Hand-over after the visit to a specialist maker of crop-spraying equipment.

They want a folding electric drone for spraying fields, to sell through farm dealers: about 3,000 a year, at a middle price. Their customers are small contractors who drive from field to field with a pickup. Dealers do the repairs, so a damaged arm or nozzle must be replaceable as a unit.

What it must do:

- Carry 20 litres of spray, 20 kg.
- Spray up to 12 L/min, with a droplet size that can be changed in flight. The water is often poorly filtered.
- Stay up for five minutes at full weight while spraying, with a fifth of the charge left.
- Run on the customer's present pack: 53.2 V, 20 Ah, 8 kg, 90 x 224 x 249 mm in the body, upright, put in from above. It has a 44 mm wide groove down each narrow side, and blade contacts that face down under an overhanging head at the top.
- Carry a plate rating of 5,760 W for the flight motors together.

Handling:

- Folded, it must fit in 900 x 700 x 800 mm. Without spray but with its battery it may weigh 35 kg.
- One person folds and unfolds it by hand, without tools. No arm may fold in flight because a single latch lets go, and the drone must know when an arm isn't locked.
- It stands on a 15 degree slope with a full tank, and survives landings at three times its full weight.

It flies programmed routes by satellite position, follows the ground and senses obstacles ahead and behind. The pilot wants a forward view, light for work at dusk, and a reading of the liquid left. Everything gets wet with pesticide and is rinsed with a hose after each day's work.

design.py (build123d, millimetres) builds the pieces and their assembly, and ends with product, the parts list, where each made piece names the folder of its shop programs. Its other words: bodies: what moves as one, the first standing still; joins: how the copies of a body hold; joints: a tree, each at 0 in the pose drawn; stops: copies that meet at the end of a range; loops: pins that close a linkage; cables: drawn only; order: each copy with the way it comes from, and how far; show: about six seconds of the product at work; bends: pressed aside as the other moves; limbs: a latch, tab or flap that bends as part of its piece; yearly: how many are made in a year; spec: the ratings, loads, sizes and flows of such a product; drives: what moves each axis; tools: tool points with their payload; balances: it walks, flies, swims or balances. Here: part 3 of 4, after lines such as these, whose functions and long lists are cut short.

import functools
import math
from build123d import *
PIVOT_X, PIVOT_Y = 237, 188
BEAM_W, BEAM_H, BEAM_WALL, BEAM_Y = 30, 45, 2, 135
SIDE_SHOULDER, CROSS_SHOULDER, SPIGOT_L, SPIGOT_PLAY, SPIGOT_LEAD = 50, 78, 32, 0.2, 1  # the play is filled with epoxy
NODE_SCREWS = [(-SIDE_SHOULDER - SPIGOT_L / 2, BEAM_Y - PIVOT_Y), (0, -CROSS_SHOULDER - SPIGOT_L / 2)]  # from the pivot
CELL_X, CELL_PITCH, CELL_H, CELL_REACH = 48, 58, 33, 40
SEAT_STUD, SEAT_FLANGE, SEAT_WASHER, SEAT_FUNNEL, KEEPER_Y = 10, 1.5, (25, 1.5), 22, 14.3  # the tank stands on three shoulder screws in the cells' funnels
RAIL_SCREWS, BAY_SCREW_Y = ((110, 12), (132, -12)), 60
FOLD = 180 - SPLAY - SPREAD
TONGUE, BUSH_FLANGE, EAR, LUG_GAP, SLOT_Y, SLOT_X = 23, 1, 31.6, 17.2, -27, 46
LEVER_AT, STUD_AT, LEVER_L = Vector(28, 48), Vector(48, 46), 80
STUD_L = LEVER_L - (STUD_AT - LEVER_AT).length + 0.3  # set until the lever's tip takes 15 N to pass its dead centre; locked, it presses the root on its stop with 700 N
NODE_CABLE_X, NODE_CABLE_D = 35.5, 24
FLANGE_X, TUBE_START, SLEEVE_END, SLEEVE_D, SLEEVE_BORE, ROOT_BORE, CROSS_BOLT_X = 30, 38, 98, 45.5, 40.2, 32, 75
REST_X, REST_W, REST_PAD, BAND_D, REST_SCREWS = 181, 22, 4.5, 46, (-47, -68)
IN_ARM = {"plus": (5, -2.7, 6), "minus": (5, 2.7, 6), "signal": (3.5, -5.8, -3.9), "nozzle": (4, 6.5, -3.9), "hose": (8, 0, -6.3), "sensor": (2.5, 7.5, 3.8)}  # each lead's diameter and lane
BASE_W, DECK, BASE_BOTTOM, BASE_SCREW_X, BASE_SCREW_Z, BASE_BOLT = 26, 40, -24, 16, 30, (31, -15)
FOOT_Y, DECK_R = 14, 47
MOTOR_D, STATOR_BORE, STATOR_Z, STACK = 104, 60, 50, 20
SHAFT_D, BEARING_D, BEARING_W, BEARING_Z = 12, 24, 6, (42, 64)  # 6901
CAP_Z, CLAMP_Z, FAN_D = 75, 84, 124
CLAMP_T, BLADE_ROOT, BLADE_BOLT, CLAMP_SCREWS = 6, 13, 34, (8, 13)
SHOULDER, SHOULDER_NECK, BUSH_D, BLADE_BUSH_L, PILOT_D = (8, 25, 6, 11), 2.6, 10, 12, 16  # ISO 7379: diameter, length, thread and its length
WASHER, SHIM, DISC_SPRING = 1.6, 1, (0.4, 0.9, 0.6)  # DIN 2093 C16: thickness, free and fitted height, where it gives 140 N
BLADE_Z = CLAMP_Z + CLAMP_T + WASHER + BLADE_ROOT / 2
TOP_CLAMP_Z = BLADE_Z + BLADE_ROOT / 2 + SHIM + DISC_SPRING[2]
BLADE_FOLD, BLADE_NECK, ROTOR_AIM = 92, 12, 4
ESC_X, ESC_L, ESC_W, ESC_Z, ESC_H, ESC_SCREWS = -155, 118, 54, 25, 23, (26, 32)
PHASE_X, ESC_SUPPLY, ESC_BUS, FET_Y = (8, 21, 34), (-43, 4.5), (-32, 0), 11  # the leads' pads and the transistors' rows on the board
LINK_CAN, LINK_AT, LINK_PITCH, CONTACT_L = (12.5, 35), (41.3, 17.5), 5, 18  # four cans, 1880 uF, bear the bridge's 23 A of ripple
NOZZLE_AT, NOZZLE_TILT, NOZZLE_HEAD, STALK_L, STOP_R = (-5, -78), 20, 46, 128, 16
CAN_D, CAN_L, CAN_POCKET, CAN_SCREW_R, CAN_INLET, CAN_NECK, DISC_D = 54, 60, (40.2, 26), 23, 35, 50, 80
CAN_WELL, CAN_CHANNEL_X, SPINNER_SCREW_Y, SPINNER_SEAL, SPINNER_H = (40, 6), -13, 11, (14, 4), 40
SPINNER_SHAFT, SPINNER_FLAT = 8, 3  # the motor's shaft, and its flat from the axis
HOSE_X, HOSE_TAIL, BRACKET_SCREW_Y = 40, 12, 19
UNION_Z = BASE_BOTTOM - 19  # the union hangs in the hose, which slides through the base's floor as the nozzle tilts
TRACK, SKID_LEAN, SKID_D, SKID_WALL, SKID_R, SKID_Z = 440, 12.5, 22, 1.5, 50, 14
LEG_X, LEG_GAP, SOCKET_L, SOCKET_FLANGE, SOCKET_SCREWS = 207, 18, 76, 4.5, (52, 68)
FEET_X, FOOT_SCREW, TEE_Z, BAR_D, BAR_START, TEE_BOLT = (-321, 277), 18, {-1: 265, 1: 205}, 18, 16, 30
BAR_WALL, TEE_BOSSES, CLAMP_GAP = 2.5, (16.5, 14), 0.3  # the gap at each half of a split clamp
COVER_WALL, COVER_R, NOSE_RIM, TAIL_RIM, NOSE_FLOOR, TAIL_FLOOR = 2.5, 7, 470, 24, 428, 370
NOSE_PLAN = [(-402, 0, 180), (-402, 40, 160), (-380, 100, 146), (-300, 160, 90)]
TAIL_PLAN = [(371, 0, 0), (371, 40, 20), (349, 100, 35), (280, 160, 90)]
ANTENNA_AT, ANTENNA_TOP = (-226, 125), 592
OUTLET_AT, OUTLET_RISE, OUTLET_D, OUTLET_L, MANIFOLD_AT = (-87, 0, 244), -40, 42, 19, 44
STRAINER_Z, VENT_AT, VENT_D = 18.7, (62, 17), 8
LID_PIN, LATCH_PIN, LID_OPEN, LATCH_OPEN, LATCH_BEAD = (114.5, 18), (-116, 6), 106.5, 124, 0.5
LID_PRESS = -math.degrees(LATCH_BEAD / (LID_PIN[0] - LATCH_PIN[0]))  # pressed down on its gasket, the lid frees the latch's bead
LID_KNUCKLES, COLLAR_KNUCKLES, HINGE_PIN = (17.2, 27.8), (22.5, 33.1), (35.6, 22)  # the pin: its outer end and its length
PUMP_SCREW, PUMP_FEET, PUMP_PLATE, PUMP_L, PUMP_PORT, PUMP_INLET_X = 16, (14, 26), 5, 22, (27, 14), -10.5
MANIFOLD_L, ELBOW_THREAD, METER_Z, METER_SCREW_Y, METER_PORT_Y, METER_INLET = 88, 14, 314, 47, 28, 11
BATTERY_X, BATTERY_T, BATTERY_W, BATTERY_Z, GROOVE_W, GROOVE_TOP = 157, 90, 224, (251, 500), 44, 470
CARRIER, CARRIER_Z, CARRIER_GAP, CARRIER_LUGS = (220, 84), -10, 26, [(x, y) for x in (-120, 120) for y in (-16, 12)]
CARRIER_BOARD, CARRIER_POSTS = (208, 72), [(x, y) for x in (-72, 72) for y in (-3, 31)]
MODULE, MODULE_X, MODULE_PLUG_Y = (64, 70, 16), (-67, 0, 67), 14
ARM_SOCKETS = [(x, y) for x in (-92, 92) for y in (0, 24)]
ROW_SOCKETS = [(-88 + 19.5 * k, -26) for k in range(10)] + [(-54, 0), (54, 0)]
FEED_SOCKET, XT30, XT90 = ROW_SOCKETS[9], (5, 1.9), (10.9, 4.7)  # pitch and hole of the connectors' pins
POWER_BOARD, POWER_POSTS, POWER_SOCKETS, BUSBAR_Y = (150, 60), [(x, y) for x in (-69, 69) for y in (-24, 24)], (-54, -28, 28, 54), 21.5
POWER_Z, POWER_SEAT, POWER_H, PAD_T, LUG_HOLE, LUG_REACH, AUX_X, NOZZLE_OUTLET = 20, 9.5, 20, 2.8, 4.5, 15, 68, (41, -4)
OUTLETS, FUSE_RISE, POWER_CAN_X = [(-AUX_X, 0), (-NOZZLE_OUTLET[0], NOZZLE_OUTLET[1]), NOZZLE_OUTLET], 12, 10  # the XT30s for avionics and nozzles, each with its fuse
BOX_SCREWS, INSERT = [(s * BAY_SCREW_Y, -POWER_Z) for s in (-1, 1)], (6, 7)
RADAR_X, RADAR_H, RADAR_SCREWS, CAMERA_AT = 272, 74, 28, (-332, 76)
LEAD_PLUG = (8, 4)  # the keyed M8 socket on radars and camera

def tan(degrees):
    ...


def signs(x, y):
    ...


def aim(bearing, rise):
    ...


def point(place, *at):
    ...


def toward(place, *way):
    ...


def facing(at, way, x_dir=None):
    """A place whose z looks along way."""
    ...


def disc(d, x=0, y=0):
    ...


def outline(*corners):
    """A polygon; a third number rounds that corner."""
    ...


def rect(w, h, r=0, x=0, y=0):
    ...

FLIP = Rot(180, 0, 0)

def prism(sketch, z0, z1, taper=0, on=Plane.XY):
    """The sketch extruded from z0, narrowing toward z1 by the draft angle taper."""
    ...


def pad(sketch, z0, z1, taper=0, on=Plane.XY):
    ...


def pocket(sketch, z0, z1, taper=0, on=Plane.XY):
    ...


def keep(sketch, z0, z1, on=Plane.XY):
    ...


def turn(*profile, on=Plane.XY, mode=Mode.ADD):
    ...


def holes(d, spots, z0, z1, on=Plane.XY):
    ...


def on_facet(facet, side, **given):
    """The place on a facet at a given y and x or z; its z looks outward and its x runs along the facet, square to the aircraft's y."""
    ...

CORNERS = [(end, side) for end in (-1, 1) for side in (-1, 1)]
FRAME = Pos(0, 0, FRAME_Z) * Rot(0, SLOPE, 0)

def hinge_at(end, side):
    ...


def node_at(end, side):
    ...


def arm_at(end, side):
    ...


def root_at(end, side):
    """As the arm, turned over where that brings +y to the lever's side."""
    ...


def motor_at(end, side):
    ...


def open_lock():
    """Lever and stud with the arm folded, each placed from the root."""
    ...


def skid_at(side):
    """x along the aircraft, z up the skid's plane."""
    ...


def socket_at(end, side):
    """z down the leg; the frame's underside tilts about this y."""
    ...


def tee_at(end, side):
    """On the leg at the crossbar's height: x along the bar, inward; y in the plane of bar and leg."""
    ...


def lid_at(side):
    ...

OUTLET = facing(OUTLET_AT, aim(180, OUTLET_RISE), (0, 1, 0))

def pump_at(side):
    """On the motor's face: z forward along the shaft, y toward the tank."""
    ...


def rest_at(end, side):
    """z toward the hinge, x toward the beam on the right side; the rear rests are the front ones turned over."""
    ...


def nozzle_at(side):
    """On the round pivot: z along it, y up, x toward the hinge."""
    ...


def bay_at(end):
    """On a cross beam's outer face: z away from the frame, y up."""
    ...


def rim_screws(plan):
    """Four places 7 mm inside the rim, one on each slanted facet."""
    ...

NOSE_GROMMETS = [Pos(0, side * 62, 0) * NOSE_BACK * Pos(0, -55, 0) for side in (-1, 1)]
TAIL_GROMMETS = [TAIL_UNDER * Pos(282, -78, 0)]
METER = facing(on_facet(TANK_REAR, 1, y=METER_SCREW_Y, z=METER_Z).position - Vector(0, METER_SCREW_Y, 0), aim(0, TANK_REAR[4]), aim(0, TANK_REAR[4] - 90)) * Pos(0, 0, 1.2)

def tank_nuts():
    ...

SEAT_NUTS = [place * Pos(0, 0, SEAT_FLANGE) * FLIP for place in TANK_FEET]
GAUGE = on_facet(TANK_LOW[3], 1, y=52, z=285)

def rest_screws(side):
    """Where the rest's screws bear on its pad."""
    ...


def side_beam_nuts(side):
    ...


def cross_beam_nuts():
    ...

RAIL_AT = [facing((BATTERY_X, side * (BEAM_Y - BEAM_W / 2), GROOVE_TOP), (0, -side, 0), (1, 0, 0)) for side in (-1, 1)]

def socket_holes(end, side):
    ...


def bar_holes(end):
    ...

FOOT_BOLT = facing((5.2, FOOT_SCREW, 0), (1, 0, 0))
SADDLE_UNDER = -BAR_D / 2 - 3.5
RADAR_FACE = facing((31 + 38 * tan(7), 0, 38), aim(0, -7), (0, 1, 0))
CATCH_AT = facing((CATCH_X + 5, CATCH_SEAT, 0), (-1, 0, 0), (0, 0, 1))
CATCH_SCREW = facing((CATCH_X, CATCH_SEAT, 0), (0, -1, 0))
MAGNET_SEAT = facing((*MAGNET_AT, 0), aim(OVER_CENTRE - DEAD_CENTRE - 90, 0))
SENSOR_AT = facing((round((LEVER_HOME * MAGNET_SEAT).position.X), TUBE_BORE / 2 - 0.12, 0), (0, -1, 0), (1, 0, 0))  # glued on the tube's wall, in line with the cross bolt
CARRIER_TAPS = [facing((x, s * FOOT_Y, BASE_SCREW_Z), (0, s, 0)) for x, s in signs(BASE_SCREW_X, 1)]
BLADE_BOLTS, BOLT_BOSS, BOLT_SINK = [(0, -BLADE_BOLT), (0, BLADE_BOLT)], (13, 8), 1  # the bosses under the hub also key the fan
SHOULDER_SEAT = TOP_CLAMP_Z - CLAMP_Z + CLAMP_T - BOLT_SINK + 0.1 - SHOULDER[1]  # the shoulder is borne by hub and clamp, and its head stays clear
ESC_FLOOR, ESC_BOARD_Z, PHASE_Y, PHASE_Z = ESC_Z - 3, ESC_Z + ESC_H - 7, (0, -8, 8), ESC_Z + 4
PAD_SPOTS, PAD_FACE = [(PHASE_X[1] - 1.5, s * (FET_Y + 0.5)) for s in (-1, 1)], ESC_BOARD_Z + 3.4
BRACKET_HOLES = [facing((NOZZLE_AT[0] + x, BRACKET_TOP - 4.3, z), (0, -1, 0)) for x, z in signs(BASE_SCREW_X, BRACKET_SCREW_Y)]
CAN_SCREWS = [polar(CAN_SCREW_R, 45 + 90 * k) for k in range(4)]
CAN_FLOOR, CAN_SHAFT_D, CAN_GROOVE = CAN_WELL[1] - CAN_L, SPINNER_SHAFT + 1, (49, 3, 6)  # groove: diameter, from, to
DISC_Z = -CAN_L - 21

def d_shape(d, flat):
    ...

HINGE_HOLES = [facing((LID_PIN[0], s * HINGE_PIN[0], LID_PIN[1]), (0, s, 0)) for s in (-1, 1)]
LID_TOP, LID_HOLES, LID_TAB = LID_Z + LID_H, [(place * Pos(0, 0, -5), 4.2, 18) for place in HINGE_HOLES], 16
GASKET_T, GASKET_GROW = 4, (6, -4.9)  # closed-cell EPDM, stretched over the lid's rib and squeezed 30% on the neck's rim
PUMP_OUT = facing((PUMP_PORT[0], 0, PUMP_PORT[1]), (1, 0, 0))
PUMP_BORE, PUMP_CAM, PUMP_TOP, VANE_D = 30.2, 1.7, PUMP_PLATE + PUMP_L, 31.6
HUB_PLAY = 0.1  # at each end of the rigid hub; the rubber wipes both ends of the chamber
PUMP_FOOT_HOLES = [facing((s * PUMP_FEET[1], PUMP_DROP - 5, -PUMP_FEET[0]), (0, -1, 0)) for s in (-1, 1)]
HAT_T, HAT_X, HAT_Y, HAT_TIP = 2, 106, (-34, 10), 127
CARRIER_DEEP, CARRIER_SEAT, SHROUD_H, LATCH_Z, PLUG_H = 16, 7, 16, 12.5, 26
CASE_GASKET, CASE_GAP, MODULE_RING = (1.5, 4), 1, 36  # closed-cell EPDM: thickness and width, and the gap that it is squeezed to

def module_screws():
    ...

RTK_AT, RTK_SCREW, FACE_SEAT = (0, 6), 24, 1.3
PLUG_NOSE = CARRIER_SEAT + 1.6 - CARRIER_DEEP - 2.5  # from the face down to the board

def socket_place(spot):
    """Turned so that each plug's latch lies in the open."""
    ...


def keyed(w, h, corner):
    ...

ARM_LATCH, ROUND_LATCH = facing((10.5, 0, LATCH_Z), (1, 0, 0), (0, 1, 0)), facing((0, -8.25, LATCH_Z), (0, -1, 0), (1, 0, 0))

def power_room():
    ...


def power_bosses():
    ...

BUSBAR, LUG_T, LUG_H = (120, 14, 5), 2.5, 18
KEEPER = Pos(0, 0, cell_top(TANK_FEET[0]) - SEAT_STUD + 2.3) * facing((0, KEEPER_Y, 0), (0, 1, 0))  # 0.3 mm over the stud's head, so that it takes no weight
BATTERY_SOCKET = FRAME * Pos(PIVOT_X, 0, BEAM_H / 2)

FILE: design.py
def make_lamp():
    with BuildPart() as lamp:
        pad(rect(20, 16, 3), -4, 12)
        holes(BAR_D, [(0, -BAR_D / 2)], -9, 9, on=Plane.XZ)  # saddle on the crossbar
        pad(rect(14, 60, 4, -9), 6, 36)
        for k in range(-3, 4):
            pad(rect(20, 2.4, 0, 7, 8 * k), 10, 34)
        pocket(rect(52, 22, 4, 0, 21), -17, -14.5, on=Plane.YZ)
        holes(4, [(0, 0)], -1, 9)
    return lamp.part


CAMERA_DROP = 26


def make_camera_yoke():
    with BuildPart() as yoke:
        pad(disc(36), 0, -7)
        pad(disc(LEAD_PLUG[0]), 0, LEAD_PLUG[1])
        for s in (-1, 1):
            pad(outline((-9, -6), (-9, -CAMERA_DROP - 9, 8), (9, -CAMERA_DROP - 9, 8), (9, -6)), s * 12.2, s * 17, on=Plane.XZ)
        holes(6.1, [(0, -CAMERA_DROP)], -17, 17, on=Plane.XZ)
        holes(3, [(-12, 0), (12, 0)], 0, -6)
    return yoke.part


def make_camera_head():
    with BuildPart() as head:
        pad(rect(26, 24, 8), -12, 12, on=Plane.XZ)
        pad(disc(6), -16, 16, on=Plane.XZ)
        turn((0, -12), (8, -12), (8, -17), (6, -17), (6, -16), (0, -15.5), on=Plane.YZ)
    return head.part


def make_antenna():
    with BuildPart() as antenna:
        turn((0, 0), (10.5, 0), (11.5, -1.5), (12.6, -36), (4, -36), (4, -42), (0, -42))
    return antenna.part


def ring_groove(place):
    r = MODULE_RING / 2
    turn((r - 0.1, 0), (r + 2, 0), (r + 2, 1.15), (r - 0.1, 1.15), on=place, mode=Mode.SUBTRACT)


def make_module():
    with BuildPart() as module:
        pad(rect(*MODULE[:2], 6), 0, -MODULE[2], 3)
        pad(rect(32, 7, 1, 0, MODULE_PLUG_Y), 0, CARRIER_SEAT)  # board-to-board plug
        pocket(rect(MODULE[0] - 16, MODULE[1] - 16, 4), -MODULE[2], 1 - MODULE[2])
        holes(3, [(s * 24, s * -27) for s in (-1, 1)], 0, -7)
        ring_groove(Pos(0, MODULE_PLUG_Y, 0) * FLIP)
    return module.part


def make_rtk_module():
    with BuildPart() as module:
        pad(rect(62, 43, 4), 0, 12, 3)
        pad(rect(18, 6, 1), 0, PLUG_NOSE)
        holes(3, [(-RTK_SCREW, 0), (RTK_SCREW, 0)], 0, 7)
        ring_groove(Pos())
    return module.part


PLUG_SEAL = (4, 6.5)


def make_arm_plug_seal():
    with BuildPart() as seal:
        pad(rect(17.4, 17.4, 2.2), *PLUG_SEAL)
        pocket(rect(14.4, 14.4, 1), *PLUG_SEAL)
    return seal.part


def make_round_plug_seal():
    with BuildPart() as seal:
        pad(disc(13.4), *PLUG_SEAL)
        pocket(disc(10.4), *PLUG_SEAL)
    return seal.part


def plug_latch(place):
    """An arm beside the shroud, whose barb drops into the shroud's hole."""
    rise = SHROUD_H - LATCH_Z
    with BuildPart() as latch:
        pad(outline((-2.5, 0.2), (-2.5, 1.2), (rise + 8, 1.2), (rise + 8, -4), (rise + 6.5, -4), (rise + 6.5, 0.2)), -2.5, 2.5, on=Plane.YZ)
        pad(outline((-1, 0.3), (1, 0.3), (1, -0.7), (0.6, -0.7)), -1, 1, on=Plane.YZ)
    return Pos(0, 0, -2.5) * place * latch.part


def make_arm_plug():
    with BuildPart() as plug:
        pad(rect(16.5, 16.5, 2), 0, SHROUD_H - 2.5)
        add(make_arm_plug_seal(), mode=Mode.SUBTRACT)
        pad(rect(21, 21, 4), SHROUD_H - 2.5, PLUG_H, 8)
        pad(keyed(13.6, 9.6, 2.9), 0, PLUG_NOSE)
        pocket(rect(10.5, 5.4), PLUG_NOSE, -1)  # takes a 2 x 4 header of 2.54 mm pitch
        add(plug_latch(ARM_LATCH))
    return plug.part


def make_round_plug(feed=False):
    with BuildPart() as plug:
        turn((0, 0), (6, 0), (6.25, 0.5), (6.25, SHROUD_H - 2.5), (8, SHROUD_H - 2.5), (8, PLUG_H - 6), (4, PLUG_H), (0, PLUG_H))
        add(make_round_plug_seal(), mode=Mode.SUBTRACT)
        if feed:
            pad(keyed(5.6, 10.6, 1.7), 0, PLUG_NOSE)  # XT30, with its socket
        else:
            pad(d_shape(10.6, 4.3), 0, PLUG_NOSE)
            pocket(rect(5.4, 7.9), PLUG_NOSE, -1)  # takes a 2 x 3 header of 2.54 mm pitch
        add(plug_latch(ROUND_LATCH))
    return plug.part


def make_power_plug():
    with BuildPart() as plug:
        pad(outline((-5.5, -11, 1), (5.5, -11, 1), (5.5, 7), (2, 11), (-2, 11), (-5.5, 7)), 0, 24)
    return plug.part


def make_ring_terminal():
    with BuildPart() as terminal:
        pad(rect(LUG_REACH + 7, 13, 5, (LUG_REACH - 7) / 2), 0, LUG_T)
        pad(disc(11, LUG_REACH), 0, LUG_H)
        holes(6.4, [(0, 0)], -1, 3)
    return terminal.part


def make_terminal_boot():
    """It grips the lug's barrel, and its skirt stands in the potting."""
    with BuildPart() as boot:
        pad(rect(LUG_REACH + 17, 18, 8, (LUG_REACH - 1) / 2), 1, LUG_H - 4)
        pocket(rect(LUG_REACH + 14, 15, 6.5, (LUG_REACH - 1) / 2), 1, LUG_H - 5.5)
        holes(10.6, [(LUG_REACH, 0)], 0, LUG_H)
    return boot.part


def make_potting():
    """Poured round the board and its parts, to 1 mm under the box's rim."""
    top = POWER_SEAT + 1.6
    with BuildPart() as resin:
        add(power_room())
        keep(rect(200, 100), 0, POWER_H - 1)
        add([*power_bosses(), prism(rect(*POWER_BOARD, 2), POWER_SEAT, top)], mode=Mode.SUBTRACT)
        holes(5.5, POWER_POSTS, POWER_SEAT, top + 2.4)
        for s in (-1, 1):
            pocket(rect(*BUSBAR[:2], 2, 0, s * BUSBAR_Y), top, top + BUSBAR[2])
            pocket(rect(LUG_REACH + 17, 18, 8, (1 - LUG_REACH) / 2, s * BUSBAR_Y), top + BUSBAR[2], POWER_H)
        add([Pos(x, 0, top) * make_power_plug() for x in POWER_SOCKETS], mode=Mode.SUBTRACT)
        for x, y in OUTLETS:
            pocket(rect(6, 11, 0, x, y), POWER_SEAT - 1.5, POWER_H)
            pocket(rect(3.4, 7, 0, x, y + FUSE_RISE), top, top + 3)
        for s in (-1, 1):
            pocket(rect(11, 13, 0, s * POWER_CAN_X), top, POWER_H)
        pocket(rect(6.6, 9.4, 0, AUX_X), top, top + 3)
    return resin.part


def make_thumb_screw():
    with BuildPart() as screw:
        turn((0, -10), (1.6, -10), (2, -9.6), (2, 0), (4, 0), (4, 6), (8, 6, 0.4), (8, 9.5, 0.4), (0, 9.5))
    return screw.part


def make_wing_screw():
    with BuildPart() as screw:
        turn((0, -18), (3, -18), (3, 0), (7, 0), (11, 3), (10, 9), (0, 9))
        pad(outline((-22, 8), (-22, 17, 4), (22, 17, 4), (22, 8)), -2.2, 2.2, on=Plane.YZ)
    return screw.part


def make_spinner_stator():
    bore = SPINNER_SHAFT / 2 + 0.05
    with BuildPart() as stator:
        turn((bore, 0), (19.6, 0), (20, 0.4), (20, CAN_POCKET[1] - 0.2), (14, CAN_POCKET[1] - 0.2), (13.5, SPINNER_H), (0, SPINNER_H), (0, 24), (15.5, 24), (15.5, 8.9), (bore, 8.9))
        holes(3, [(0, -SPINNER_SCREW_Y), (0, SPINNER_SCREW_Y)], 0, 8)
    return stator.part


def make_spinner_rotor():
    tip = DISC_Z + 6 + CAN_POCKET[1]
    with BuildPart() as rotor:
        turn((0, tip), (SPINNER_SHAFT / 2, tip), (SPINNER_SHAFT / 2, 9), (15, 9), (15, 23.9), (0, 23.9))
        pocket(rect(2, SPINNER_SHAFT, 0, SPINNER_FLAT + 1), tip, tip + 7)
        holes(3, [(0, 0)], tip, tip + 7)
    return rotor.part


VALVE_X, VALVE_FOOT, VALVE_NECK, VALVE_TOP = HOSE_X - NOZZLE_AT[0] - CAN_D / 2, 12, 62, 92


def make_nozzle_elbow():
    """From the can's port: x outward, z up."""
    with BuildPart() as elbow:
        turn((0, -8), (5, -8), (5, 0), (7.5, 0), (7.5, 6), (6, 6), (6, VALVE_X), (0, VALVE_X), on=Plane.YZ)
        turn((0, -8), (8.5, -8, 2), (8.5, VALVE_FOOT), (0, VALVE_FOOT), on=Pos(VALVE_X, 0, 0))
        holes(5, [(0, 0)], -9, VALVE_X, on=Plane.YZ)
        holes(6, [(VALVE_X, 0)], -3, VALVE_FOOT)
        holes(12, [(VALVE_X, 0)], VALVE_FOOT - 7, VALVE_FOOT)
    return elbow.part


def make_shutoff_valve():
    with BuildPart() as valve:
        turn((3, VALVE_FOOT - 7), (6, VALVE_FOOT - 7), (6, VALVE_FOOT), (6.5, VALVE_FOOT), (6.5, 46), (8.5, 48), (8.5, VALVE_NECK), (7, VALVE_NECK), (7, VALVE_NECK + 10), (4, VALVE_NECK + 10), (4, VALVE_TOP), (3, VALVE_TOP))
    return valve.part


def make_valve_nut():
    with BuildPart() as nut:
        turn((7, VALVE_NECK), (8, VALVE_NECK), (10.5, VALVE_NECK + 12), (10.5, VALVE_TOP - 3), (8, VALVE_TOP), (6.1, VALVE_TOP), (6.1, VALVE_NECK + 11), (7, VALVE_NECK + 11))
        with PolarLocations(0, 10):
            pad(rect(2, 2, 0, 10.4), VALVE_NECK + 13, VALVE_TOP - 4)
    return nut.part


def make_hose_union():
    with BuildPart() as union:
        turn((0, -16), (4.2, -16), (5.3, -11), (4.6, -11), (4.6, -2), (6, -2), (6, 0), (0, 0))
        turn((0, 0), (3.2, 0), (3.2, HOSE_TAIL - 8), (3.6, HOSE_TAIL - 8), (3.1, HOSE_TAIL - 4), (3.6, HOSE_TAIL - 4), (3, HOSE_TAIL), (0, HOSE_TAIL))
        holes(5, [(0, 0)], -16, HOSE_TAIL)
    return union.part


ELBOW_AT, ELBOW_REACH = 10, 26


def make_elbow():
    with BuildPart() as elbow:
        turn((0, -9), (ELBOW_THREAD / 2, -9), (ELBOW_THREAD / 2, 0), (11, 0), (12.5, 2), (12.5, 18), (11, 20), (0, 20))
        turn((0, 0), (7.5, 0), (7.5, 16), (5.5, 16), (5.5, ELBOW_REACH), (0, ELBOW_REACH), on=facing((0, 0, ELBOW_AT), (1, 0, 0)))
        pocket(rect(3, 15, 1), 20, 18)
        holes(9, [(0, 0)], -9, 15)
        holes(8.5, [(0, ELBOW_AT)], 0, ELBOW_REACH, on=Plane.YZ)
    return elbow.part


def make_pump_stator():
    with BuildPart() as stator:
        turn((0, -52), (17, -52), (19.5, -49), (19.5, -5), (0, -5))
        pad(rect(41, 41, 5), -5, 0)
        turn((3.05, 0), (3.05, -8), (10.5, -8), (10.5, -42), (3.05, -42), (3.05, -48), (0, -48), (0, 0), mode=Mode.SUBTRACT)
        holes(3, signs(PUMP_SCREW, PUMP_SCREW), -5, 0)
    return stator.part


def make_pump_rotor():
    with BuildPart() as rotor:
        turn((0, -47.5), (3, -47.5), (3, -41.9), (10, -41.9), (10, -8.1), (3, -8.1), (3, PUMP_TOP - 5), (0, PUMP_TOP - 5))
        pocket(rect(2, 8, 0, 3.5), PUMP_PLATE - 0.5, PUMP_TOP)
    return rotor.part


def make_flow_meter():
    with BuildPart() as meter:
        pad(rect(38, 80, 5), 1.5, 18, 3)
        pad(rect(14, 2 * METER_SCREW_Y + 12, 5), 0, 3)
        pocket(rect(16, 78), 0, 1.5)
        for s in (-1, 1):
            pad(disc(7, s * METER_PORT_Y, 10), -30, 0, on=Plane.YZ)
            pad(disc(11, METER_INLET, 10), s * 30, s * 52, on=Plane.XZ)
            holes(5, [(s * METER_PORT_Y, 10)], -30, METER_INLET, on=Plane.YZ)
            holes(8, [(METER_INLET, 10)], s * 24, s * 52, on=Plane.XZ)
        for y in (-22, 0, 22):
            pocket(rect(26, 16, 3, 0, y), 18, 17.2)
        holes(4.5, [(0, -METER_SCREW_Y), (0, METER_SCREW_Y)], -1, 4)
    return meter.part


def make_level_gauge():
    with BuildPart() as gauge:
        turn((0, -34), (6.3, -34, 2), (6.3, -16), (3, -16), (3, -6), (6.7, -5), (6.7, 1.5), (12, 1.5), (12, 5), (5, 7), (4, 12), (0, 12))
    return gauge.part


def make_vent_valve():
    r = VENT_D / 2
    with BuildPart() as valve:
        turn((2.5, 1), (5.5, 1), (5.5, 0), (r + 0.2, 0), (r + 0.2, -2.5), (r + 0.7, -2.5), (3.4, -6), (3.4, -12), (2.5, -12))  # its lips are left off
    return valve.part


def make_gauge_seal():
    with BuildPart() as seal:
        turn((6.5, -5), (7.8, -5), (8.2, -4), (8.2, 0), (11, 0), (11, 1.5), (6.5, 1.5))
    return seal.part


# ---------------------------------------------------------------- where each copy goes, on which body, and in which order
PLACES, BODIES, JOINS, JOINTS, STOPS, LOOPS, BENDS, DRIVES, ORDER = {}, {"frame": []}, [], [], [], [], [], [], []
SIDES, ENDS, UP, DOWN = {-1: "left", 1: "right"}, {-1: "front", 1: "rear"}, (0, 0, 1), (0, 0, -1)


def xyz(v):
    return [round(c, 4) for c in v]


def put(piece, place, body="frame"):
    PLACES.setdefault(piece, []).append(place)
    copy = f"{piece}-{len(PLACES[piece])}"
    BODIES.setdefault(body, []).append(copy)
    return copy


def step(steps, copies, place=None, way=UP, travel=60):
    """The copies come from way, as seen from place."""
    steps.append({"put": copies if isinstance(copies, list) else [copies], **({"from": xyz(toward(place, *way)), "travel": travel} if place else {})})


def fit(steps, piece, place, body="frame", way=UP, travel=60, join=None):
    """One copy in a step of its own; join: (the copy that it is joined to, how)."""
    copy = put(piece, place, body)
    step(steps, copy, place if steps else None, way, travel)
    if join:
        JOINS.append([copy, *join])
    return copy


def group(steps, name, own, place, way=UP, travel=60):
    steps.append({"group": name, "steps": own})
    step(steps, "@" + name, place, way, travel)


def screw(steps, name, places, body="frame", beyond=0):
    # Machine screws without a nylon-insert nut, and the lock studs, go in with thread-locking compound
    return [fit(steps, name, place, body, UP, float(name.split("x")[-1]) + beyond + 2) for place in places]


def bolt(steps, length, place, grip, body="frame"):
    screw(steps, f"{'Screw' if length <= 50 else 'Cap screw'} M4x{length}", [place], body)
    fit(steps, "Nut M4", place * Pos(0, 0, -grip) * FLIP, body, UP, length - grip + 1)


def hinge(name, on, place, way=UP, span=None, **more):
    JOINTS.append({"name": name, "type": "hinge", "on": on, "moves": name, "at": xyz(place.position), "axis": xyz(toward(place, *way)), **({"range": span} if span else {}), **more})


def drive(joint, stator, rotor, rated, peak, rpm):
    DRIVES.append({"joint": joint, "by": [stator, rotor], "rated": rated, "peak": peak, "speed": rpm * 6, "brake": False})


def beam_at(side):
    return FRAME * Pos(0, side * BEAM_Y, 0)


def cell_at(side):
    return beam_at(side) * Pos(CELL_X, 0, BEAM_H / 2) * Rot(0, 0, 90 - 90 * side)


def cross_at(end):
    return FRAME * Pos(end * PIVOT_X, 0, 0) * Rot(0, 0, -90 * end)


def node_screws(end, side):
    return [FRAME * Pos(end * (PIVOT_X + x), side * (PIVOT_Y + y), BEAM_H / 2) for x, y in NODE_SCREWS]


def with_nuts(steps, name, place, nuts):
    beam = fit(steps, name, place)
    for at in nuts:
        fit(steps, "Beam nut", place * at, travel=10, join=(beam, "crimp"))
    return beam


def build_frame():
    nodes, rear = {}, []
    for end, steps in ((-1, ORDER), (1, rear)):
        cross = with_nuts(steps, "Cross beam", cross_at(end), cross_beam_nuts()[::1 if end < 0 else 2])
        for side in SIDES:
            nodes[end, side] = fit(steps, f"Node {SIDES[side]}", node_at(end, side), way=(0, side, 0), travel=SPIGOT_L + 5, join=(cross, "glue"))
    for side in SIDES:
        own = []
        rail = with_nuts(own, f"Side beam {SIDES[side]}", beam_at(side), side_beam_nuts(side))
        JOINS.extend([nodes[end, side], rail, "glue"] for end in ENDS)
        group(ORDER, f"{SIDES[side]} beam", own, FRAME, (1, 0, 0), SPIGOT_L + 5)
    group(ORDER, "rear of the frame", rear, FRAME, (1, 0, 0), SPIGOT_L + 5)
    for end, side in CORNERS:
        screw(ORDER, "Screw M5x10", node_screws(end, side))
    return nodes


def tee(steps, end, side, bar=None):
    place = tee_at(end, side)
    halves = [fit(steps, "Tee half left", place, way=DOWN, travel=20)]
    if bar:
        fit(steps, *bar, way=xyz(toward(place, *UP)), travel=30)
    halves.append(fit(steps, "Tee half right", place, travel=20))
    JOINS.extend([half, f"Skid-{1 + (side > 0)}", "clamp"] for half in halves)
    for x, length, boss in zip((0, TEE_BOLT), (40, 35), TEE_BOSSES):
        bolt(steps, length, place * Pos(x, 0, 0) * Rot(0, 90 + 90 * end * side, 0) * Pos(0, 0, boss), 2 * boss)


def build_gear():
    gear, sides = [], {-1: [], 1: []}
    for side, steps in sides.items():
        skid = fit(steps, "Skid", skid_at(side))
        for x in FEET_X:
            place = facing((x, side * TRACK / 2, SKID_Z), (-1, 0, 0), (0, -1, 0))
            steps.append({"put": [foot := put("Foot", place)], "along": skid})
            bolt(steps, 16, place * FOOT_BOLT, 10.4)
            JOINS.append([foot, skid, "clamp"])
        for end in ENDS:
            socket = socket_at(end, side)
            body = fit(steps, f"Leg socket {ENDS[end]} {SIDES[side]}", socket, way=DOWN, travel=SOCKET_L, join=(skid, "clamp"))
            for place, *_ in socket_holes(end, side)[:2]:
                fit(steps, "Flange sleeve", socket * place * FLIP, travel=8, join=(body, "press"))
            for place, *_ in socket_holes(end, side)[2:]:
                bolt(steps, 20, socket * place * Pos(0, 0, 0.1), 12.6)
    gear += sides[-1]
    bars = {end: Pos(tee_at(end, 1).position.X, 0, TEE_Z[end]) for end in ENDS}
    for end, place in bars.items():
        tee(gear, end, -1, [f"Crossbar {ENDS[end]}", place])
    group(gear, "right skid", sides[1], Pos(), (0, 1, 0), 40)
    for end in ENDS:
        tee(gear, end, 1)
    fit(gear, "Radar saddle", bars[1], way=DOWN)
    fit(gear, "Ground radar", bars[1] * Pos(0, 0, SADDLE_UNDER), way=DOWN)
    screw(gear, "Screw M4x30", [bars[1] * place for place in bar_holes(1)[2:]])
    for place in bar_holes(-1)[2:]:
        fit(gear, "Headlamp", bars[-1] * place, travel=30)
        screw(gear, "Screw M4x25", [bars[-1] * place * Pos(0, 0, -BAR_D) * FLIP])
    group(ORDER, "landing gear", gear, FRAME, DOWN, 120)
    for end, side in CORNERS:
        screw(ORDER, "Screw M5x16", [socket_at(end, side) * place for place, *_ in socket_holes(end, side)[:2]])

def build_fittings():
    cells, rests = [], {}
    for end, side in CORNERS:
        place = rest_at(end, side)
        rests[end, side] = fit(ORDER, f"Arm rest {SIDES[side]}", place, way=(-side, 0, 0))
        screw(ORDER, "Screw M4x12", [place * at for at in rest_screws(side)])
    for name, place in [("Load cell", cell_at(side)) for side in SIDES] + [("Front load cell", cross_at(-1) * Pos(0, 0, BEAM_H / 2))]:
        cells.append(fit(ORDER, name, place))
        screw(ORDER, "Screw M4x12", [place * Pos(s * CELL_PITCH / 2, 0, 4) for s in SIDES])
    for side in SIDES:
        fit(ORDER, f"Battery rail {SIDES[side]}", RAIL_AT[side > 0])
        screw(ORDER, "Screw M4x14", [beam_at(side) * place * Pos(0, 0, 5) for place in side_beam_nuts(side)[-2:]])
    fit(ORDER, "Battery socket", BATTERY_SOCKET)
    screw(ORDER, "Screw M4x12", [BATTERY_SOCKET * Pos(0, s * CELL_PITCH / 2, 4) for s in SIDES])
    return cells, rests


def radar_at(end):
    return facing((end * RADAR_X, 0, TAIL_FLOOR if end > 0 else NOSE_FLOOR), DOWN, (end, 0, 0))


CAMERA = Pos(*CAMERA_AT, NOSE_FLOOR)
CARRIER_AT = bay_at(-1) * Pos(0, CARRIER_Z, CARRIER_GAP)
FACE_AT = CARRIER_AT * Pos(0, 0, CARRIER_DEEP)
POWER_AT = bay_at(1) * Pos(0, POWER_Z, PAD_T)
POWER_TOP = POWER_AT * Pos(0, 0, POWER_SEAT + 1.6)
GROMMETS = {-1: NOSE_GROMMETS, 1: [FRAME * place * FLIP for place in TAIL_GROMMETS]}


def lug_at(pole):
    return POWER_TOP * Pos(0, pole * BUSBAR_Y, BUSBAR[2]) * Rot(0, 0, 180)


def build_tray(end):
    steps, place = [], radar_at(end)
    tray = fit(steps, "Nose tray" if end < 0 else "Tail tray", Pos() if end < 0 else FRAME)
    for at in GROMMETS[end]:
        fit(steps, "Grommet", at, way=DOWN, travel=20, join=(tray, "snap"))
    fit(steps, "Radar bracket", place)
    for s in SIDES:
        bolt(steps, 12, place * Pos(12, s * RADAR_SCREWS, -COVER_WALL) * FLIP, COVER_WALL + 3)
    fit(steps, "Obstacle radar", place * RADAR_FACE, travel=30)
    screw(steps, "Screw M4x10", [place * RADAR_FACE * Pos(s * RADAR_SCREWS, 0, -3) * FLIP for s in SIDES])
    if end < 0:
        camera = [put("Camera yoke", CAMERA), put("Camera head", CAMERA * Pos(0, 0, -CAMERA_DROP), "camera")]
        step(steps, camera, CAMERA, DOWN)
        screw(steps, "Screw M3x8", [CAMERA * Pos(s * 12, 0, COVER_WALL) for s in SIDES])
        hinge("camera", "frame", CAMERA * Pos(0, 0, -CAMERA_DROP), (0, -1, 0), [0, 90])
        drive("camera", *camera, 0.05, 0.1, 10)
    group(ORDER, f"{ENDS[end]} tray", steps, bay_at(end), UP, 150)


def build_electrics():
    bay, steps = bay_at(-1), []
    build_tray(-1)
    own = []
    hat = fit(own, "Carrier bracket", bay)
    for spot in CARRIER_LUGS:
        fit(own, "Clinch nut", CARRIER_AT * Pos(*spot, -HAT_T) * FLIP, travel=5, join=(hat, "press"))
    group(ORDER, "carrier bracket", own, bay, (0, 1, 0), 80)
    screw(ORDER, "Screw M4x12", [bay * Pos(s * BAY_SCREW_Y, 0, COVER_WALL + HAT_T) for s in SIDES])
    fit(steps, "Carrier housing", CARRIER_AT)
    for name, x in zip(("Flight controller", "Power module", "Radio module"), MODULE_X):
        fit(steps, "Module O-ring", CARRIER_AT * Pos(x, MODULE_PLUG_Y, -0.57), way=DOWN, travel=20)
        fit(steps, name, CARRIER_AT * Pos(x, 0, 0), way=DOWN, travel=20)
    screw(steps, "Screw M3x8", [CARRIER_AT * Pos(*spot, 2.5) for spot in module_screws()])
    fit(steps, "Carrier board", CARRIER_AT * Pos(0, 0, CARRIER_SEAT))
    face = []
    plate = fit(face, "Carrier face", FACE_AT)
    fit(face, "Carrier gasket", FACE_AT * Pos(0, 0, -CASE_GASKET[0]), way=DOWN, travel=20, join=(plate, "glue"))
    fit(face, "Module O-ring", FACE_AT * Pos(*RTK_AT, 3.07), travel=20)
    fit(face, "RTK module", FACE_AT * Pos(*RTK_AT, 2.5))
    screw(face, "Screw M3x8", [FACE_AT * Pos(RTK_AT[0] + s * RTK_SCREW, RTK_AT[1], 0) * FLIP for s in SIDES])
    group(steps, "carrier face", face, FACE_AT)
    screw(steps, "Tapping screw 2.9x16", [FACE_AT * Pos(*spot, FACE_SEAT) for spot in CARRIER_POSTS])
    for name, spots in (("Arm plug", ARM_SOCKETS), ("Round plug", ROW_SOCKETS)):
        for spot in spots:
            kind = "Feed plug" if spot == FEED_SOCKET else name
            plug = [put(piece, FACE_AT * socket_place(spot) * Pos(0, 0, 2.5)) for piece in (kind, kind + " seal")]
            step(steps, plug, FACE_AT, UP, PLUG_H + 2)
            JOINS.extend([[plug[0], plate, "snap"], [plug[1], plate, "press"]])
    group(ORDER, "avionics", steps, bay, (0, 1, 0), 110)
    screw(ORDER, "Screw M4x8", [CARRIER_AT * Pos(*spot, 3) for spot in CARRIER_LUGS])

    build_tray(1)
    steps, own = [], []
    box = fit(steps, "Power box", POWER_AT)
    for spot in BOX_SCREWS:
        fit(steps, "Insert", POWER_AT * Pos(*spot, 0) * FLIP, travel=10, join=(box, "press"))
    pcb = fit(own, "Power board", POWER_AT * Pos(0, 0, POWER_SEAT))
    for s in SIDES:
        place = POWER_TOP * Pos(0, s * BUSBAR_Y, 0)
        bar = fit(pole := [], "Busbar", place, join=(pcb, "solder"))
        fit(pole, "Stud", place, way=DOWN, travel=20, join=(bar, "press"))
        group(own, f"{'plus' if s > 0 else 'minus'} busbar", pole, place)
    for x in POWER_SOCKETS:
        fit(own, "Power plug", POWER_TOP * Pos(x, 0, 0), join=(pcb, "solder"))
    group(steps, "power board", own, POWER_AT)
    screw(steps, "Tapping screw 2.9x9.5", [POWER_TOP * Pos(*spot, 0) for spot in POWER_POSTS])
    for s in SIDES:
        lug = fit(steps, "Ring terminal", lug_at(s))
        fit(steps, "Wave washer", lug_at(s) * Pos(0, 0, LUG_T), travel=20)
        fit(steps, "Nut M6", lug_at(s) * Pos(0, 0, LUG_T + 0.5), travel=20)
        fit(steps, "Terminal boot", lug_at(s), travel=25, join=(lug, "press"))
    steps.append({"put": [resin := put("Potting", POWER_AT)], "in_place": "poured"})
    JOINS.append([resin, box, "glue"])
    group(ORDER, "power box", steps, POWER_AT, (0, 1, 0), 110)
    screw(ORDER, "Screw M5x10", [POWER_AT * Pos(*spot, -PAD_T - BEAM_WALL) * FLIP for spot in BOX_SCREWS], beyond=BEAM_W)  # through the holes in the cross beam's far wall


def build_motor(steps, motor, hub, arm, rotor):
    own, bell = [], []
    carrier = fit(own, "Stator carrier", motor, arm)
    for z in BEARING_Z[::-1]:
        rings = [put("Bearing outer ring", motor * Pos(0, 0, z), arm), put("Bearing inner ring", motor * Pos(0, 0, z), rotor)]
        step(own, rings, motor, DOWN)
        JOINS.append([rings[0], carrier, "glue"])
        if z == BEARING_Z[1]:
            fit(own, "Outer spacer", motor * Pos(0, 0, BEARING_Z[0] + BEARING_W), arm, DOWN)
            fit(own, "Inner spacer", motor * Pos(0, 0, BEARING_Z[0] + BEARING_W), rotor, DOWN)
    stator = [put(name, motor * Pos(0, 0, STATOR_Z), arm) for name in ("Stator", "Winding")]
    step(own, stator, motor)
    JOINS.append([stator[0], carrier, "glue"])
    cap = fit(bell, "Rotor cap", hub, rotor)
    fit(bell, "Motor shaft", motor * Pos(0, 0, CLAMP_Z - 2), rotor, join=(cap, "press"))
    ring = fit(bell, "Magnet ring", motor * Pos(0, 0, STATOR_Z), rotor, DOWN, join=(cap, "glue"))
    group(own, f"{rotor} bell", bell, motor)
    fit(own, "Shaft washer", motor * Pos(0, 0, BEARING_Z[0] - 1.5), rotor, DOWN, 30)
    screw(own, "Screw M6x12", [motor * Pos(0, 0, BEARING_Z[0] - 1.5) * FLIP], rotor)
    group(steps, f"{rotor} motor", own, motor)
    return stator[0], ring


def build_propeller(steps, hub, rotor, spin, spread):
    fit(steps, "Motor fan", hub, rotor)
    post = fit(steps, "Blade hub", hub * Pos(0, 0, CLAMP_Z), rotor)
    for s, which in ((-spin, "a"), (spin, "b")):
        name, place = rotor.replace("rotor", "blade") + " " + which, hub * Pos(0, s * BLADE_BOLT, BLADE_Z) * Rot(0, 0, s * (90 + BLADE_FOLD))
        fit(steps, "Washer 8", place * Pos(0, 0, -BLADE_ROOT / 2 - WASHER), rotor)
        blade = fit(own := [], "Blade CCW" if spin > 0 else "Blade CW", place, name)
        fit(own, "Blade bush", place * Pos(0, 0, -BLADE_BUSH_L / 2), name, travel=20, join=(blade, "press"))
        group(steps, name, own, place)
        washer = fit(steps, "Shim ring", place * Pos(0, 0, BLADE_ROOT / 2), rotor)
        fit(steps, "Disc spring", place * Pos(0, 0, BLADE_ROOT / 2 + SHIM), rotor)
        hinge(name, rotor, place, (0, 0, -s), [0, 2 * BLADE_FOLD], holds_by=[washer, blade], after=spread)
        STOPS.extend({"joint": name, "at": at, "between": [blade, post]} for at in (0, 2 * BLADE_FOLD))
    fit(steps, "Blade clamp", hub * Pos(0, 0, TOP_CLAMP_Z), rotor)
    screw(steps, "Shoulder screw 8x25", [hub * Pos(*spot, CLAMP_Z + SHOULDER_SEAT) for spot in BLADE_BOLTS], rotor, SHOULDER[3])
    screw(steps, "Cap screw M4x35", [hub * Pos(*spot, TOP_CLAMP_Z + CLAMP_T) for spot in signs(*CLAMP_SCREWS)], rotor)


def build_controller(steps, esc, arm):
    # The board and its cans are potted against spray after their test; the compound is left off
    face, own = esc * Pos(0, 0, ESC_BOARD_Z) * FLIP, []
    fit(steps, "Controller floor", esc, arm)
    pcb = fit(own, "Controller board", face * Pos(0, 0, -1.6), arm)
    for x, y in signs(*LINK_AT):
        fit(own, "Link capacitor", face * Pos(x, y, 0) * Rot(0, 0, 0 if x < 0 else 180), arm, travel=10, join=(pcb, "solder"))
    for name, spot in (("Supply contact", ESC_SUPPLY), ("Supply contact", (ESC_SUPPLY[0], -ESC_SUPPLY[1])), ("Bus plug", ESC_BUS)):
        fit(own, name, face * Pos(*spot, 0), arm, travel=10, join=(pcb, "solder"))
    group(steps, f"{arm} controller board", own, esc)
    for spot in PAD_SPOTS:
        fit(steps, "Thermal pad", esc * Pos(*spot, ESC_BOARD_Z + 1.6), arm)
    fit(steps, "Lead seal", esc * facing((ESC_L / 2 - 2.8, 0, PHASE_Z), (1, 0, 0), (0, 1, 0)), arm, (0, 1, 0), 30)
    fit(steps, "Controller case", esc, arm)
    fit(steps, "Controller strap", esc, arm, DOWN)
    screw(steps, "Tapping screw 3.5x19", [esc * Pos(*spot, ESC_Z + 6) for spot in signs(*ESC_SCREWS)], arm)


def can_at(side):
    return nozzle_at(side) * facing((0, -STALK_L, 0), (0, 1, 0), (1, 0, 0))


def valve_at(side):
    return can_at(side) * Pos(-CAN_D / 2 - VALVE_X, 0, -CAN_INLET) * Rot(0, 0, 180)


def build_nozzle(steps, side, arm):
    pivot, can, stalk, spinner, own = nozzle_at(side), can_at(side), f"{SIDES[side]} nozzle", f"{SIDES[side]} disc", []
    bracket = fit(steps, "Nozzle bracket", pivot, arm, (0, -1, 0))
    screw(steps, "Tapping screw 2.9x13", [pivot * place for place in BRACKET_HOLES], arm)
    body, floor = fit(own, "Nozzle can", can, stalk), can * Pos(0, 0, -CAN_POCKET[1])
    fit(own, "Nozzle seal", floor * Pos(0, 0, -SPINNER_SEAL[1]), stalk, join=(body, "press"))
    motor = [put("Nozzle motor stator", floor, stalk), put("Nozzle motor rotor", floor, spinner)]
    step(own, motor, can, UP, 90)
    for place in [can * Pos(0, s * SPINNER_SCREW_Y, CAN_FLOOR) * FLIP for s in SIDES]:
        fit(own, "Sealing washer", place, stalk, travel=10)
        screw(own, "Screw M3x35", [place * Pos(0, 0, 0.5)], stalk)
    fit(own, "Nozzle guard", can * Pos(0, 0, -CAN_L), stalk, DOWN, join=(body, "snap"))
    fit(own, "Nozzle disc", can * Pos(0, 0, DISC_Z), spinner, DOWN)
    screw(own, "Screw M3x12", [can * Pos(0, 0, DISC_Z) * FLIP], spinner)
    head = fit(own, "Nozzle stalk", pivot, stalk, (0, 1, 0))
    screw(own, "Screw M3x10", [can * Pos(*spot, 4) for spot in CAN_SCREWS], stalk)
    elbow = fit(own, "Nozzle elbow", valve_at(side) * Pos(-VALVE_X, 0, 0), stalk, (1, 0, 0), 10)
    fit(own, "Shut-off valve", valve_at(side), stalk, travel=10, join=(elbow, "press"))
    fit(own, "Valve nut", valve_at(side), stalk, travel=32)
    fit(own, "Nut M6", pivot * Pos(0, 0, -4.5) * FLIP, stalk)
    group(steps, stalk, own, pivot, DOWN, 70)
    fit(steps, "Wing screw", pivot * Pos(0, 0, 7), stalk, travel=25)
    hinge(stalk, arm, pivot, UP, [-NOZZLE_TILT, NOZZLE_TILT], holds_by=[bracket, head], after={f"rear {SIDES[side]} arm": FOLD})
    STOPS.extend({"joint": stalk, "at": s * NOZZLE_TILT, "between": [head, bracket]} for s in SIDES)
    hinge(spinner, stalk, can, DOWN)
    drive(spinner, *motor, 0.32, 0.5, 15000)  # 7.5 l/min take 0.31 N m at the disc's rim; the liquid cools the can


def build_lock(end, side, arm, root):
    at, (lever_at, stud_at), lever, stud, own = root_at(end, side), open_lock(), arm.replace("arm", "lever"), arm.replace("arm", "stud"), []
    handle, rod = at * lever_at, at * stud_at
    fit(ORDER, "Long pin", rod, stud, (0, 0, -end * side), 30)
    fit(ORDER, "Lock stud", rod * facing((STUD_L / 2, 0, 0), (1, 0, 0)), stud, travel=12)
    bar = fit(own, "Lock lever", handle, lever)
    fit(own, "Magnet", handle * MAGNET_SEAT * Pos(0, 0, -2), lever, travel=5, join=(bar, "glue"))
    catch = fit(own, "Lock catch", handle * CATCH_AT, lever, (0, -1, 0))
    screw(own, "Screw M3x6", [handle * CATCH_SCREW * Pos(0, 0, 1.6)], lever)
    fit(own, "Short pin", rod * Pos(STUD_L, 0, 0), stud, travel=30)
    group(ORDER, lever, own, rod, (1, 0, 0), 30)
    upright = facing(handle.position, toward(arm_at(end, side), *UP))
    fit(ORDER, "Lever pin", upright * Pos(0, 0, TONGUE), travel=50)
    screw(ORDER, "Screw M4x8", [upright * Pos(0, 0, -TONGUE) * FLIP])
    hinge(lever, "frame", handle)
    hinge(stud, arm, rod)
    LOOPS.append({"between": [stud, lever], "at": xyz(point(handle, LEVER_L, 0, 0)), "axis": xyz(toward(at, *UP))})
    BENDS.append([catch, root])


def build_arm(end, side, node, rest):
    arm, rotor, steps = f"{ENDS[end]} {SIDES[side]} arm", f"{ENDS[end]} {SIDES[side]} rotor", []
    at, motor, spin = arm_at(end, side), motor_at(end, side), -end * side
    halves, spread = motor * Rot(90, 0, 0), {f"{ENDS[e]} {SIDES[side]} arm": FOLD for e in ENDS}
    tube = fit(steps, f"Arm tube {SIDES[side]}", at, arm)
    band = fit(steps, "Tube band", at * facing((REST_X - REST_W / 2, 0, 0), (1, 0, 0), (0, spin, 0)), arm, DOWN, REST_X, (tube, "glue"))
    fit(steps, "Arm sensor", root_at(end, side) * SENSOR_AT, arm, (-1, 0, 0), SENSOR_AT.position.X, (tube, "glue"))
    root = fit(steps, "Arm root", root_at(end, side), arm, (-1, 0, 0), 70, (tube, "glue"))
    bolt(steps, 55, root_at(end, side) * facing((CROSS_BOLT_X, 24.5, 0), (0, 1, 0)), 49, arm)
    build_controller(steps, motor * Pos(ESC_X, 0, 0), arm)
    fit(steps, "Motor base right", halves, arm, UP, 40)
    fit(steps, "Motor base left", halves, arm, DOWN, 40)
    for x, y in ((0, 0), BASE_BOLT):
        bolt(steps, 60, halves * Rot(0, 90 + 90 * spin, 0) * Pos(-spin * x, y, BASE_W), 2 * BASE_W, arm)
    hub = motor * Rot(0, 0, -spin * ROTOR_AIM)
    stator, ring = build_motor(steps, motor, hub, arm, rotor)
    screw(steps, "Screw M4x20", [motor * place * Pos(0, 0, BASE_W - FOOT_Y) for place in CARRIER_TAPS], arm)
    if end > 0:
        build_nozzle(steps, side, arm)
        fit(steps, "Hose union", motor * Pos(HOSE_X, 0, UNION_Z), arm, DOWN, 30)
    build_propeller(steps, hub, rotor, spin, spread)
    for way in (Pos(), FLIP):
        fit(steps, "Pivot bush", at * way * Pos(0, 0, TONGUE), arm, travel=10, join=(root, "press"))
    clamp, plug = put("Cable clamp", at * facing((TUBE_START - 4, 0, 0), (spin, 0, 0), (0, spin, 0)), arm), root_at(end, side)
    steps.append({"put": [clamp], "path": [xyz(toward(plug, -14, 0, 0)), xyz(toward(plug, 0, 70, 0))]})
    JOINS.append([clamp, root, "press"])
    group(ORDER, arm, steps, at, (0, spin, 0), 170)
    fit(ORDER, "Pivot pin", at * Pos(0, 0, EAR), travel=70)
    fit(ORDER, "Pivot washer", at * Pos(0, 0, -EAR) * FLIP, travel=10)
    screw(ORDER, "Screw M4x6", [at * Pos(0, 0, -EAR - 1) * FLIP])
    hinge(arm, "frame", root_at(end, side), UP, [0, FOLD], holds_by=[band, rest])
    STOPS.extend([{"joint": arm, "at": 0, "between": [band, rest]}, {"joint": arm, "at": FOLD, "between": [root, node]}])
    build_lock(end, side, arm, root)
    hinge(rotor, arm, motor, (0, 0, spin), after=spread)
    drive(rotor, stator, ring, 5.7, 9.5, 4250)  # 1440 W at 2400 rpm lift 127 N; 9.5 N m at 3100 rpm lift 210 N


def pump_head(side):
    return pump_at(side) * Rot(0, 0, 90 + 90 * side)


def pump_elbow(side):
    head = pump_head(side) * PUMP_OUT
    return facing(head.position, toward(head, *UP), toward(pump_at(side), 0, -0.1, -1))


def manifold_elbow(side):
    return facing(point(OUTLET, side * MANIFOLD_L / 2, 0, MANIFOLD_AT), (0, side, 0), aim(0, 6))


def build_lid(steps, side, tank):
    at, lid, latch = lid_at(side), f"{SIDES[side]} lid", f"{SIDES[side]} latch"
    collar, own = fit(steps, "Tank collar", at, join=(tank, "weld")), []
    fit(steps, "Strainer", at * Pos(0, 0, STRAINER_Z), travel=70, join=(collar, "rests"))
    cover = fit(own, "Tank lid", at, lid)
    fit(own, "Lid gasket", at * Pos(0, 0, LID_TOP - 2.5 - GASKET_T), lid, DOWN, 20, (cover, "press"))
    fit(own, "Vent valve", at * Pos(*VENT_AT, LID_TOP - 4.5), lid, UP, 20, (cover, "snap"))
    group(steps, lid, own, at)
    pin, eye = at * facing((LID_PIN[0], 0, LID_PIN[1]), (0, side, 0)), at * Pos(LATCH_PIN[0], 0, LATCH_PIN[1]) * Rot(90, 0, 0)
    for place in HINGE_HOLES:
        fit(steps, "Lid pin", at * place * Pos(0, 0, -HINGE_PIN[1]), travel=HINGE_PIN[1] + 2, join=(collar, "press"))
    hook = put("Lid latch", eye, latch)
    steps.append({"put": [hook], "path": [xyz(toward(at, 0, 0, LATCH_BEAD + 0.2)), xyz(toward(at, -30, 0, 0))]})
    fit(steps, "Latch pin", eye * Pos(0, 0, -18), way=(0, 0, -side), travel=40, join=(collar, "press"))
    hinge(latch, "frame", eye, UP, [0, LATCH_OPEN], holds_by=[hook, cover], after={lid: LID_PRESS})
    hinge(lid, "frame", pin, (0, 0, side), [LID_PRESS, LID_OPEN], holds_by="hand", after={latch: LATCH_OPEN})
    STOPS.extend([{"joint": latch, "at": LATCH_OPEN, "between": [hook, tank]}, {"joint": lid, "at": LID_OPEN, "between": [cover, collar]}])


def build_tank(cells):
    steps = []
    tank = fit(steps, "Tank", Pos())
    for place in tank_nuts():
        fit(steps, "Rivet nut", place, travel=16, join=(tank, "crimp"))
    for place, cell in zip(SEAT_NUTS, cells):
        fit(steps, "Seat nut", place, travel=18, join=(tank, "crimp"))
        fit(steps, "Seat washer", place * Pos(0, 0, SEAT_FLANGE), travel=10, join=(cell, "rests"))
        screw(steps, "Shoulder screw 8x10", [place * Pos(0, 0, SEAT_FLANGE + SEAT_WASHER[1])], beyond=2)
    seal = fit(steps, "Gauge seal", GAUGE, travel=10, join=(tank, "press"))
    fit(steps, "Level gauge", GAUGE, travel=40, join=(seal, "press"))
    fit(steps, "Flow meter", METER)
    screw(steps, "Screw M4x12", [METER * Pos(0, s * METER_SCREW_Y, 3) for s in SIDES])
    fit(steps, "Outlet sleeve", OUTLET, join=(tank, "weld"))
    fit(steps, "Outlet gasket", OUTLET * Pos(0, 0, OUTLET_L - 0.2))
    tail = fit(steps, "Outlet tail", OUTLET)
    fit(steps, "Ring nut", OUTLET)
    fit(steps, "Manifold", OUTLET * Pos(0, 0, MANIFOLD_AT), join=(tail, "weld"))
    for side in SIDES:
        at, head, pump, own = pump_at(side), pump_head(side), f"{SIDES[side]} pump", []
        fit(steps, "Elbow", manifold_elbow(side), travel=15)
        plate = fit(own, "Pump plate", at)
        fit(own, "Pump seal", at, way=DOWN, travel=10, join=(plate, "press"))
        motor = [put("Pump motor stator", at), put("Pump motor rotor", at, pump)]
        step(own, motor, at, DOWN)
        fit(own, "Pump O-ring", at * Pos(0, 0, PUMP_PLATE - 0.57))
        hub = fit(own, "Impeller hub", at * Pos(0, 0, PUMP_PLATE + HUB_PLAY), pump)
        impeller = fit(own, "Impeller", at * Pos(0, 0, PUMP_PLATE), pump, join=(hub, "press"))
        BENDS.append([impeller, fit(own, "Pump housing", head)])
        screw(own, "Screw M3x14", [at * Pos(*spot, PUMP_PLATE + 4) for spot in signs(PUMP_SCREW, PUMP_SCREW)])
        fit(own, "Elbow", pump_elbow(side), travel=15)
        group(steps, pump, own, at, (0, -1, 0))
        screw(steps, "Screw M4x12", [at * place for place in PUMP_FOOT_HOLES])
        hinge(pump, "frame", at)
        drive(pump, *motor, 0.21, 0.5, 3600)  # 2.7 cm3 a turn: 7.5 l/min after slip, against the line's 1.5 bar
        build_lid(steps, side, tank)
    ORDER.extend([{"group": "tank", "steps": steps}, {"put": ["@tank"], "path": [xyz(toward(FRAME, 0, 0, SEAT_STUD + 7)), [0, 0, 480]]}])
    screw(ORDER, "Thumb screw M4x10", [cell_at(side) * KEEPER for side in SIDES])  # keepers over the studs' heads; they stand clear, so that the cells weigh true


def link_antenna(side):
    return on_facet((*NOSE_PLAN[1][:2], NOSE_RIM, NOSE_PLAN[1][2], 10), side, y=side * 53, z=500) * Pos(0, 0, -COVER_WALL) * FLIP


def build_covers():
    steps = []
    cover = fit(steps, "Nose cover", Pos())
    for side in SIDES:
        fit(steps, "Antenna", Pos(ANTENNA_AT[0], side * ANTENNA_AT[1], ANTENNA_TOP - COVER_WALL), way=DOWN, travel=130, join=(cover, "glue"))
        fit(steps, "Link antenna", link_antenna(side), travel=20, join=(cover, "glue"))
    group(ORDER, "nose cover", steps, Pos(), UP, 240)
    screw(ORDER, "Tapping screw 2.9x13", [Pos(*spot, NOSE_RIM - 3) * FLIP for spot in rim_screws(NOSE_PLAN)])
    fit(ORDER, "Tail cover", FRAME, travel=120)
    screw(ORDER, "Tapping screw 2.9x13", [FRAME * Pos(*spot, TAIL_RIM - 3) * FLIP for spot in rim_screws(TAIL_PLAN)])
    battery = fit(ORDER, "Battery", Pos(BATTERY_X, 0, 0), travel=480)
    JOINS.extend([battery, f"Battery rail {name}-1", "rests"] for name in SIDES.values())


NODES = build_frame()
build_gear()
CELLS, RESTS = build_fittings()
build_electrics()
build_tank(CELLS)
for corner in CORNERS[::-1]:
    build_arm(*corner, NODES[corner], RESTS[corner])
build_covers()

# ---------------------------------------------------------------- cables and hoses, mostly
# Rails
#   53.2 V (60.9 V charged), 145 A at work and 290 A for seconds: battery (its switch cuts every drive, its fuse guards the rail), blade socket, short 25 mm2 silicone leads, M6 studs, the power board's busbars
#   53.2 V, 6 A: an XT30 behind a 12 A fuse on the power board, a two-core lead in the left beam, the carrier board's feed plug
#   12 V, 5 A: the DC-DC module on the carrier board, with a resettable fuse at each socket; each speed controller makes its own 12 V and 3.3 V
#   12 V, 0.8 A, for flight controller, radio and RTK alone: from that module and from a standby converter, through a diode each
# Loads
#   rotor motors, 30 A in hover (47 A in the phases) and 66 A at most (80 A): three phase leads each from the speed controller on its arm; that has two 4 mm2 silicone leads from an XT90 and a CAN lead from an arm plug
#   nozzle motors, 10 A, with their own drivers: an XT30 behind a 15 A fuse on the power board; their CAN pair runs on to the rear arm plugs
#   pump motors, 1.5 A, with their own drivers: 4 A fuses and CAN on the carrier board, through round plugs
#   headlamps, 0.75 A each: 2 A fuses and the carrier board's low-side switch, through round plugs
#   arm sensors, which close only with the lever past its dead centre, and the level switch: inputs of the flight controller, through the arm plugs and the right pump's plug
#   radars, load cells, flow meter, camera and its tilt servo: 12 V and CAN or video, through round plugs
#   GNSS antennas and link antennas: coaxial leads to the RTK and radio modules; battery data: CAN, from the blade socket through the left beam
# Each lead through a hinge or a beam parts at a plug of 8 mm or less (on the speed controller and the radars, or in line at sensors, nozzles and the feed), and is threaded by that end
CABLES = []
RED, LEAD, HOSE = "red rubber", "black rubber", "#e4e4ea plastic"
# Each lead's lane (across, up) in the side beam
IN_BEAM = {"plus": (2.7, -4.4), "minus": (-2.7, -4.4), "signal": (5.8, 1), "nozzle": (-5.8, 1), "sensor": (0, 0), "inner": (-2.4, 5.2), "outer": (2.4, 5.2)}


def via(body, place, *spots):
    return [(body, point(place, *spot)) for spot in spots]


def world(side, *spots, place=Pos()):
    return via("frame", place, *[(x, side * y, z) for x, y, z in spots])


def framed(side, *spots):
    return world(side, *spots, place=FRAME)


def cable(d, way, finish=LEAD):
    """Straight runs between the points of way, with bends of three diameters or more."""
    runs = [b - a for (_, a), (_, b) in zip(way, way[1:])]
    backs = [0, *[3.1 * d * tan(a.get_angle(b) / 2) for a, b in zip(runs, runs[1:])], 0]
    room = [min(1, 0.98 * run.length / (a + b + 1e-9)) for run, a, b in zip(runs, backs, backs[1:])]
    through = [[way[0][0], xyz(way[0][1]), xyz(runs[0].normalized())]]
    for k, (body, at) in enumerate(way[1:-1]):
        for sign, run in ((-1, runs[k].normalized()), (1, runs[k + 1].normalized())) if backs[k + 1] > 0.05 else ((0, runs[k].normalized()),):
            through.append([body, xyz(at + run * sign * backs[k + 1] * min(room[k:k + 2])), xyz(run)])
    CABLES.append({"d": d, "finish": finish, "through": through + [[way[-1][0], xyz(way[-1][1]), xyz(runs[-1].normalized())]]})


def past_hinge(end, side, lead):
    """Along the tube, round the pivot on the lever's side, and to the node's hole."""
    (_, v, z), out = IN_ARM[lead], -end * side
    arm = via(f"{ENDS[end]} {SIDES[side]} arm", arm_at(end, side), (320, out * v, z), (24, out * v, z), (-2, out * (18 + v), z))
    return arm + via("frame", hinge_at(end, side), (end * (NODE_CABLE_X + v), side * (6 + v), z))


def out_of_node(end, side, lead, y):
    _, v, z = IN_ARM[lead]
    return via("frame", hinge_at(end, side), (end * (NODE_CABLE_X + v), side * (y - PIVOT_Y), z))


def along_beam(side, lane, *xs):
    return framed(side, *[(x, BEAM_Y + IN_BEAM[lane][0], IN_BEAM[lane][1]) for x in xs])


def to_plug(spot, d, dx=0, dy=0, swing=()):
    """A loop in front of the carrier that ends in the plug at spot; swing: where it comes from."""
    x, y, far = spot[0] + dx, spot[1] + dy, PLUG_H + 4 + 3.3 * d
    return via("frame", FACE_AT, *[(*at, far) for at in swing], (x, y, far), (x, y, PLUG_H + 2.5))


def arm_socket(end, side):
    return -side * ARM_SOCKETS[-1][0], 12 + 12 * end
